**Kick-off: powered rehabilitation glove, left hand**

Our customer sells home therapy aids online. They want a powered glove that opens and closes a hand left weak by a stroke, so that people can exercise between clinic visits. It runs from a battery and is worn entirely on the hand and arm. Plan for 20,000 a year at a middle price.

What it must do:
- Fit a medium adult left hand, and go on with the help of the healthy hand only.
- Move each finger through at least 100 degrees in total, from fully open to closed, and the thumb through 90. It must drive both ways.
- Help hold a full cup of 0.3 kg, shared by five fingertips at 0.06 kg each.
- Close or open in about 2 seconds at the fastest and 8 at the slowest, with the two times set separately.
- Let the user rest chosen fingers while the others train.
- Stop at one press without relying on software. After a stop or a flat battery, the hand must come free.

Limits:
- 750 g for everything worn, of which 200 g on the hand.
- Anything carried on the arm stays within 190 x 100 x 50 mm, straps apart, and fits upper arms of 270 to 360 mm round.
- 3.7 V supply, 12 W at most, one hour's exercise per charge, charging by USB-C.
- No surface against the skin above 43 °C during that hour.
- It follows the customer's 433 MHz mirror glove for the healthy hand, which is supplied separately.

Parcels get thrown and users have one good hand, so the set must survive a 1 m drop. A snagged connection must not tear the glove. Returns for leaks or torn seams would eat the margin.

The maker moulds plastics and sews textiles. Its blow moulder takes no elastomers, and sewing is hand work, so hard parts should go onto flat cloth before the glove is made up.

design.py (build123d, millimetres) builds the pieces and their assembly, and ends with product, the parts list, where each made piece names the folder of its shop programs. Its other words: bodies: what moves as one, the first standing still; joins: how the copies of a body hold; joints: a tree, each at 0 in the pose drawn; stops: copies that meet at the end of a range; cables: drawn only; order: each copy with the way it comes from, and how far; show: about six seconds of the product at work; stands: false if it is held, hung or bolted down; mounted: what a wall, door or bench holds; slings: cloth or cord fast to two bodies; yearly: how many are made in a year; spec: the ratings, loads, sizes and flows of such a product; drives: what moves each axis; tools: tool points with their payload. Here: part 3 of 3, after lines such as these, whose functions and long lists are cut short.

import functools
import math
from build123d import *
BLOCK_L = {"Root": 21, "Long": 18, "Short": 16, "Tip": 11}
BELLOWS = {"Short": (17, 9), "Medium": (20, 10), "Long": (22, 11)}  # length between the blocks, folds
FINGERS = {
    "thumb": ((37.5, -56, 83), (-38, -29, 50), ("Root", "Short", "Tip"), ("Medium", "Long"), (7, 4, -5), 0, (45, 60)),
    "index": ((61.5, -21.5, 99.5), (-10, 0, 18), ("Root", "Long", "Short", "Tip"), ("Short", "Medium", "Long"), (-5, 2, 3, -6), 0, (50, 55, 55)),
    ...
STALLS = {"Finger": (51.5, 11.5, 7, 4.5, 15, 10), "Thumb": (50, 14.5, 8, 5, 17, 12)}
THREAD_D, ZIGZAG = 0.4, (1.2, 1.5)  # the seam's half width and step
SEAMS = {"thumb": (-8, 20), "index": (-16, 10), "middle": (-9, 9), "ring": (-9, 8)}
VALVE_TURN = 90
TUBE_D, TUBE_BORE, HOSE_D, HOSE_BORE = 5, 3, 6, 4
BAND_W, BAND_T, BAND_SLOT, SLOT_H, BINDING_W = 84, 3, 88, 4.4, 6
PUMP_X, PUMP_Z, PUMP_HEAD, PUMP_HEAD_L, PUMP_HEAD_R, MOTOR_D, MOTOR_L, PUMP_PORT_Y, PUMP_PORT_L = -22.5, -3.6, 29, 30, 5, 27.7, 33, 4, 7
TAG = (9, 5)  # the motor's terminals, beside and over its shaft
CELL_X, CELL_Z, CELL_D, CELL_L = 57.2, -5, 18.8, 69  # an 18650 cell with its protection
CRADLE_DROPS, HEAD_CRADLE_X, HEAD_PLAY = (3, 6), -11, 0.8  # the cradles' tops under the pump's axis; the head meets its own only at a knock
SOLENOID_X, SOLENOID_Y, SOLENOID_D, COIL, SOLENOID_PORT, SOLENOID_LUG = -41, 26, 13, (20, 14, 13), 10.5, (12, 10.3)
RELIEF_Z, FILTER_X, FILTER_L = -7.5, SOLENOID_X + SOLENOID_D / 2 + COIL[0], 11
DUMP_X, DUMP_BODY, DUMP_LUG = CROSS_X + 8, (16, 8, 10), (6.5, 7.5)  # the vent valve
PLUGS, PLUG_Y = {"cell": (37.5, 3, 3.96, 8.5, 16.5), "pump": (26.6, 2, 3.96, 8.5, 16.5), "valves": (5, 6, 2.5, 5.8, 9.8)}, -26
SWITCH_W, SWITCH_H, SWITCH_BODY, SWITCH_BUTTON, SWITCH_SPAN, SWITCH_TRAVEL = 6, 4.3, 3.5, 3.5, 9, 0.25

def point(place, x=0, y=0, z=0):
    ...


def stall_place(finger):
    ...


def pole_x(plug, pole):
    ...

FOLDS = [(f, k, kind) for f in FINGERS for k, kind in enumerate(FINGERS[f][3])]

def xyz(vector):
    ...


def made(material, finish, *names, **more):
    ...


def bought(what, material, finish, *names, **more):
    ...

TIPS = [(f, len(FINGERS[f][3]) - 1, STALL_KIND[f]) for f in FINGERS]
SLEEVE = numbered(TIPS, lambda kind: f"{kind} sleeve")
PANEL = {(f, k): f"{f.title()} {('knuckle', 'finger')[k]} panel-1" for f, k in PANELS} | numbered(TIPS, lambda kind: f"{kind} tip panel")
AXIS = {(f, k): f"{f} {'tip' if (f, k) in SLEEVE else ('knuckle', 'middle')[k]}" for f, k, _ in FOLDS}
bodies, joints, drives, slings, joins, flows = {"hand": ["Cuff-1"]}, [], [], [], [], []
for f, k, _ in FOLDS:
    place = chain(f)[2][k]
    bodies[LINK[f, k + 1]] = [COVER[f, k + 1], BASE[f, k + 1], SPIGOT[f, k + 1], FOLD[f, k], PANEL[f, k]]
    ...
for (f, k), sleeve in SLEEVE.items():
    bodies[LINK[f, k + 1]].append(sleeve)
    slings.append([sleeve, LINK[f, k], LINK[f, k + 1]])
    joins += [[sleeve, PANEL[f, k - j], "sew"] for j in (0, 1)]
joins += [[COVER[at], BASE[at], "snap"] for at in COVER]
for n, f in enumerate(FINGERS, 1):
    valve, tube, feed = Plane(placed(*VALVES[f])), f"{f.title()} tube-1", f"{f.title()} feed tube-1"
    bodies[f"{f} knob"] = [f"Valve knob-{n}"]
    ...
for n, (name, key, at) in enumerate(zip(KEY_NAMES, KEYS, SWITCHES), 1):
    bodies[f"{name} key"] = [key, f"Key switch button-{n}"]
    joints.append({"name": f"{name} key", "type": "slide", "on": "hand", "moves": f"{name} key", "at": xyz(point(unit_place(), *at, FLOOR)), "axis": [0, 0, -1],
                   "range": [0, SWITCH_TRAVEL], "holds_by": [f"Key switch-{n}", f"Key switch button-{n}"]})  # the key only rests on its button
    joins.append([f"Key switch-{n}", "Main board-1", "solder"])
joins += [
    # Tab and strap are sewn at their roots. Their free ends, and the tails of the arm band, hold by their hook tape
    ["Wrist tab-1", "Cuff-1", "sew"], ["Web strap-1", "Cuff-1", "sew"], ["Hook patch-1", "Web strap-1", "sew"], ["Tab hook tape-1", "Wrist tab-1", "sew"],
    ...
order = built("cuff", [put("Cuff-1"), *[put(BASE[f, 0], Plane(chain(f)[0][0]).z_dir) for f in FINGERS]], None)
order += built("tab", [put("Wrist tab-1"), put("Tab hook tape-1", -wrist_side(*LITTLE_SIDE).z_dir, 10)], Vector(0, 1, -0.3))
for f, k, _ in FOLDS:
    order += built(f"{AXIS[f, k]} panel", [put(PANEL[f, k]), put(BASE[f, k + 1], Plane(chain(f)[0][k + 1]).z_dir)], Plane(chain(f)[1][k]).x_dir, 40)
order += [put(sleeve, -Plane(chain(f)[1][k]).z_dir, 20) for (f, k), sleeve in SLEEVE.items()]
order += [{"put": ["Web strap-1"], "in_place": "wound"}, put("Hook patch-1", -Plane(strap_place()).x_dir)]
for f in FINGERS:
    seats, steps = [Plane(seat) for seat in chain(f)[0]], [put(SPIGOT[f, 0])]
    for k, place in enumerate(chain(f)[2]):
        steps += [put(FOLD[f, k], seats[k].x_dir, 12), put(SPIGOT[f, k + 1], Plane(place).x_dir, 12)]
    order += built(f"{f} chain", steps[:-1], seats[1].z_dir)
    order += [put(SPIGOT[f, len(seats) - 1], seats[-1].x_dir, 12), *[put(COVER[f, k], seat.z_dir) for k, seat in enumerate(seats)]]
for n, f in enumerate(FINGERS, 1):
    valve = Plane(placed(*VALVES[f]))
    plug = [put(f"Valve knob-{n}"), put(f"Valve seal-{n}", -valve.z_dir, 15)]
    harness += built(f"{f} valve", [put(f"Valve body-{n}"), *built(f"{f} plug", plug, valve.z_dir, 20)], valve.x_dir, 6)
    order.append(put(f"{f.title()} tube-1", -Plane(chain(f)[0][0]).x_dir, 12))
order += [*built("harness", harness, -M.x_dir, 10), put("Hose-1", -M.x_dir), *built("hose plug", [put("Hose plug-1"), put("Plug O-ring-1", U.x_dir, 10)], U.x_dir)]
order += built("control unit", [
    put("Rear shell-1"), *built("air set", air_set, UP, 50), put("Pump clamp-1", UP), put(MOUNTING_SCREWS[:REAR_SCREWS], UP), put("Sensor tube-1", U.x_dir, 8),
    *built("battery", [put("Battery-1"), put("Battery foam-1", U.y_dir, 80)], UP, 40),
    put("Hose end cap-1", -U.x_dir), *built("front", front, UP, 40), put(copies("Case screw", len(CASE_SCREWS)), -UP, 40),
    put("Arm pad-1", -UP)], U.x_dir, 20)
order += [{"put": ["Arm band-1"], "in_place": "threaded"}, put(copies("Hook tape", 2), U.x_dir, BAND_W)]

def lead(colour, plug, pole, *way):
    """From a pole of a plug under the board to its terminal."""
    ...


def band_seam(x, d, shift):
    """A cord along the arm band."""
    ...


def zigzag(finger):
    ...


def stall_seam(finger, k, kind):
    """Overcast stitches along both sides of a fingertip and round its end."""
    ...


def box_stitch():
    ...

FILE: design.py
# Rails. USB-C, 5 V 2 A: charger on the board, 1 A into the cell. Cell, 3.7 V 3.5 Ah, protected: cell plug (10 A; plus, minus, thermistor), then a 5 A fuse.
# 3.3 V from a regulator: controller, display, keys, pressure sensor, motor thermistor and the mirror glove's receiver, all on the board; 70 uA when off.
# Drive rail, 3.1 A at most: behind a high-side switch that the start key turns on and off through a latch of its own. The controller can turn it off (at the
# end of a session, on a flat cell, and by the motor's thermistor before the arm pad's skin side reaches 43 C), never on. From it, each through a low-side transistor with a flyback diode: pump 2.2 A, started
# softly, on the pump plug (10 A); pressure and vacuum solenoids 0.35 A each, one at a time, and vent solenoid 0.2 A, on the valves' plug (3 A).
# Both ports of the pump rest on the room. Pressure solenoid on: the glove fills. Vacuum solenoid on: it is drawn empty. Both off: it is held. The vent
# solenoid is shut only while it has power, so a stop or a flat cell lets pressure out and vacuum in. No cable runs to the glove.
# Each lead lies in a loop, long enough for the front shell to lie open beside the rear one.
TAG_X, TAG_Z, COIL_END, CELL_END = PUMP_X + PUMP_HEAD_L + MOTOR_L + 1, PUMP_Z + TAG[1], FILTER_X - 0.5, -CELL_L / 2
LOOP_Z, ALLEY_Y, DOWNWARD, UPWARD, AHEAD, BACK, LEFT, RIGHT = -15, 19.5, (0, 0, -1), (0, 0, 1), (1, 0, 0), (-1, 0, 0), (0, 1, 0), (0, -1, 0)
GAP_Y, HOP = 17, 9.7  # the valves' leads rise so far over the head's cradle, between the pump and a solenoid


def to_alley(pole, z):
    """From the valves' plug through a loop, over the head's cradle and along the floor to the pump's ports."""
    x = pole_x("valves", pole)
    return [((x, PLUG_Y - 2, LOOP_Z + 3), DOWNWARD), ((x, PLUG_Y + 3, LOOP_Z - 3), LEFT), ((x, -GAP_Y, z + HOP - 5), UPWARD), ((x - 5, -GAP_Y, z + HOP), BACK),
            ((HEAD_CRADLE_X, -GAP_Y, z + HOP), BACK), ((-24, 0.5 - ALLEY_Y, z), BACK), ((-34, -ALLEY_Y, z), BACK), ((-42, -11, z), LEFT)]


cables = [
    *[lead(colour, "pump", pole, ((pole_x("pump", pole) - 5, y, LOOP_Z + 7.5), BACK), ((16, y, LOOP_Z + 8), BACK), ((10.5, y - 1, LOOP_Z + 3), DOWNWARD), ((15.5, y - 3, LOOP_Z - 2), AHEAD),
           ((20.5, y - 4, LOOP_Z + 3), UPWARD), ((25.5, y - 4, LOOP_Z + 8), AHEAD), ((33, y - 4, LOOP_Z + 6), AHEAD), ((TAG_X + 0.8, -23, -7 - 2 * pole), (0, 1, 0.3)), *last)
      for pole, (colour, y, last) in enumerate((("red", -25.5, [((TAG_X + 0.5, -TAG[0] - 1, TAG_Z), LEFT)]),
                                                ("black", -27.5, [((TAG_X + 1, -10, TAG_Z + 3), (0, 1, 0.6)), ((TAG_X + 1, 0, TAG_Z + 4), LEFT), ((TAG_X + 0.5, TAG[0] - 1, TAG_Z), (0, 1, -0.3))])))],
    *[lead(colour, "cell", pole, ((pole_x("cell", pole), -21.5, LOOP_Z + 2), LEFT), ((pole_x("cell", pole) - 1, -16.5, -2), UPWARD), ((43.5, y, z), AHEAD),
           ((49, -27, z), RIGHT), ((49.5, CELL_END - 4.5, 2 - pole), DOWNWARD), ((CELL_X - 6, CELL_END, -3.5 - 1.7 * pole), LEFT))
      for pole, colour in enumerate(("red", "black", "white")) for y, z in [(-18.5, 6.5 + 1.7 * pole)]],
    *[lead(colour, "valves", pole, ((6, y, -4), (-1, 0, -1)), ((-3, y, LOOP_Z), BACK), ((-8, y, -10), UPWARD), ((-4, y, -1), UPWARD), ((COIL_END, y, 4.5), BACK))
      for pole, colour, y in ((0, "red", 4.5 - SOLENOID_Y), (1, "black", -4.5 - SOLENOID_Y))],
    *[lead(colour, "valves", pole, *to_alley(pole, z), ((-42, 11, z), LEFT), ((-34, ALLEY_Y, z), AHEAD), ((-25, ALLEY_Y, z), AHEAD),
           ((HEAD_CRADLE_X, GAP_Y, z + HOP), AHEAD), ((-5, GAP_Y + 2, z + HOP + 5), (0, 0.4, 1)), ((COIL_END, y, 4.5), BACK))
      for pole, colour, y, z in ((2, "red", SOLENOID_Y - 4.5, LOOP_Z), (3, "blue", SOLENOID_Y + 4.5, LOOP_Z + 1.2))],
    *[lead(colour, "valves", pole, *to_alley(pole, z), ((-42, 12, z), LEFT), ((-41, 13, z + 4.4), RIGHT), ((-41, y, -DUMP_BODY[2] / 2), UPWARD))
      for pole, colour, y, z in ((4, "red", 1.5, LOOP_Z + 2.4), (5, "yellow", -1.5, LOOP_Z + 3.6))],
    *[zigzag(f) for f in SEAMS],
    *[stall_seam(*tip) for tip in TIPS],
    box_stitch(),
    *[band_seam(side * BAND_W / 2, BAND_T + 0.4, 0) for side in (-1, 1)],  # the band's bound edges, and their stitches
    *[band_seam(side * (BAND_W / 2 - BINDING_W), THREAD_D, -BAND_T / 2) for side in (-1, 1)],
]


def fist(share, fingers=FINGERS):
    return {AXIS[f, k]: round(share * FINGERS[f][6][k]) for f, k, _ in FOLDS if f in fingers}


PINCHING, RESTING = ("thumb", "index"), ("middle", "ring", "little")
ORANGE, BLACK, WHITE = "#f5922e fabric", "#141416 fabric", "#f4f4f2 plastic"
CASE, GLOSS, TUBING = "#303036 plastic", "#0c0c0e plastic", "#101012 plastic"
product = {
    "name": "Pneumatic hand rehabilitation glove",
    "yearly": 20000,
    "pieces": {
        **made("fabric", BLACK, "Cuff", "Hook patch", "Tab hook tape", "Arm band", "Arm pad", "Hook tape", "Index stay", "Ring stay"),
        **made("fabric", ORANGE, "Wrist tab", "Web strap", *dict.fromkeys(name.rpartition("-")[0] for name in (*PANEL.values(), *SLEEVE.values()))),
        **made("ABS", WHITE, *[f"{kind} {part}" for part in ("cover", "base") for kind in BLOCK_L]),
        **made("TPU", "#18181a rubber", *[f"{kind} bellows" for kind in BELLOWS], flexible=True),
        **made("silicone", "#18181a rubber", "Valve seal"),
        **made("acetal (POM)", GLOSS, "Inlet spigot", "Long spigot", "Short spigot", "End plug", "Valve body", "Hose plug", "Air cross"),
        **made("acetal (POM)", "#ffa21c plastic", "Valve knob"),
        **made("ABS", CASE, "Manifold sleeve", "Manifold cap", "Splitter", "Splitter lid", "Front shell", "Rear shell", "Start stop key", "Setting key", "Light mask", "Pump clamp"),
        **made("ABS", GLOSS, "Hose end cap", "Charging end cap"),
        **made("acrylic", GLOSS, "Window"),
        **made("foam", "grey foam", "Pump foam", "Battery foam"),
        **made("FR4", "green", "Main board"),
        **bought("polyurethane tube 5 x 3, cut to length", "TPU", TUBING, *[f"{f.title()} {kind}" for f in FINGERS for kind in ("tube", "feed tube")], tube=TUBE_D),
        **bought("polyurethane hose 6 x 4, cut to length", "TPU", TUBING, "Hose", tube=HOSE_D),
        **bought("silicone tube 5 x 3, cut to length", "silicone", "white rubber", "Pump tube", "Line tube", "Port seal"),
        **bought("silicone tube 4 x 2.5, cut to length", "silicone", "white rubber", "Sensor tube"),
        "Plug O-ring": {"bought": "ORING 4.5x1.5", "material": "rubber NBR"},
        **bought("diaphragm air pump, pressure and vacuum, brushed DC motor 3.7 V 8 W with suppression, 4 l/min, +150 / -50 kPa", "steel", "zinc steel", "Pump", grams=125),
        **bought("miniature three-way solenoid air valve, normally closed, 3.7 V 1.3 W", "steel", "zinc steel", "Pressure solenoid", "Vacuum solenoid", grams=18),
        **bought("miniature two-way solenoid vent valve, normally open, 3.7 V 0.75 W", "steel", "zinc steel", "Vent solenoid", grams=7),
        **bought("relief valve cartridge, opens at 110 kPa", "brass", "brass", "Relief valve", grams=3),
        **bought("porous inlet filter and silencer, 3 mm", "HDPE", "white plastic", "Inlet filter", grams=0.4),
        **bought("lithium-ion battery 18650, 3.7 V 3.5 Ah, with protection, thermistor and leads", "steel", "blue plastic", "Battery", grams=50),
        **bought("pressure sensor XGZP6899D, -100 to +200 kPa", "PA6", "black plastic", "Pressure sensor", grams=1.2),
        **bought("tactile switch 6 x 6 x 4.3, surface mount, 5 N", "pa6", "black plastic", "Key switch", grams=0.25),
        **bought("tactile switch 6 x 6 x 4.3, surface mount, 5 N", "pom", "grey plastic", "Key switch button", grams=0.025),
        **bought("USB Type-C receptacle, surface mount", "steel", "zinc steel", "USB socket", grams=0.7),
        **bought("433 MHz receiver module 16 x 16, FSK and OOK", "FR4", "green", "Radio receiver", grams=1),
        **bought("JST VH connector, 3 poles, 10 A", "PA6", "white plastic", "Cell header", "Cell plug", grams=1),
        **bought("JST VH connector, 2 poles, 10 A", "PA6", "white plastic", "Pump header", "Pump plug", grams=0.7),
        **bought("JST XH connector, 6 poles, 3 A", "PA6", "white plastic", "Lead header", "Lead plug", grams=0.6),
        "Mounting screw": {"bought": "TAPPING 2.2x6.5"},
        "Case screw": {"bought": "TAPPING 2.9x9.5"},
    },
    "bodies": bodies,
    "joins": joins,
    "joints": joints,
    "slings": slings,
    "drives": drives,
    "stops": [{"joint": f"{f} valve", "at": at, "between": [f"Valve knob-{n}", f"Valve body-{n}"]} for n, f in enumerate(FINGERS, 1) for at in (0, VALVE_TURN)],
    "order": order,
    "cables": cables,
    "tools": [{"on": PANEL[f, k], "at": xyz(point(stall_place(f), STALLS[kind][0] - 12, 0, -STALLS[kind][3])), "payload_kg": 0.06} for f, k, kind in TIPS],
    "show": [
        {"move": {"start key": SWITCH_TRAVEL}, "seconds": 0.15}, {"move": {"start key": 0}, "seconds": 0.15},
        {"move": fist(0.95), "seconds": 1.6}, {"move": fist(0), "seconds": 1.3},
        {"move": {f"{f} valve": VALVE_TURN for f in RESTING}, "seconds": 0.5},
        {"move": fist(0.95, PINCHING), "seconds": 1.3}, {"move": fist(0, PINCHING), "seconds": 1.1},
        {"move": {f"{f} valve": 0 for f in RESTING}, "seconds": 0.4},
    ],
    "stands": False,
    "mounted": ["Cuff-1", "Arm band-1"],  # worn on the hand and the upper arm
    "spec": {"grams": 670, "volts": 3.7, "watts": 12, "run_hours": 1, "use": "held", "drop_mm": 1000, "flows": flows},
}
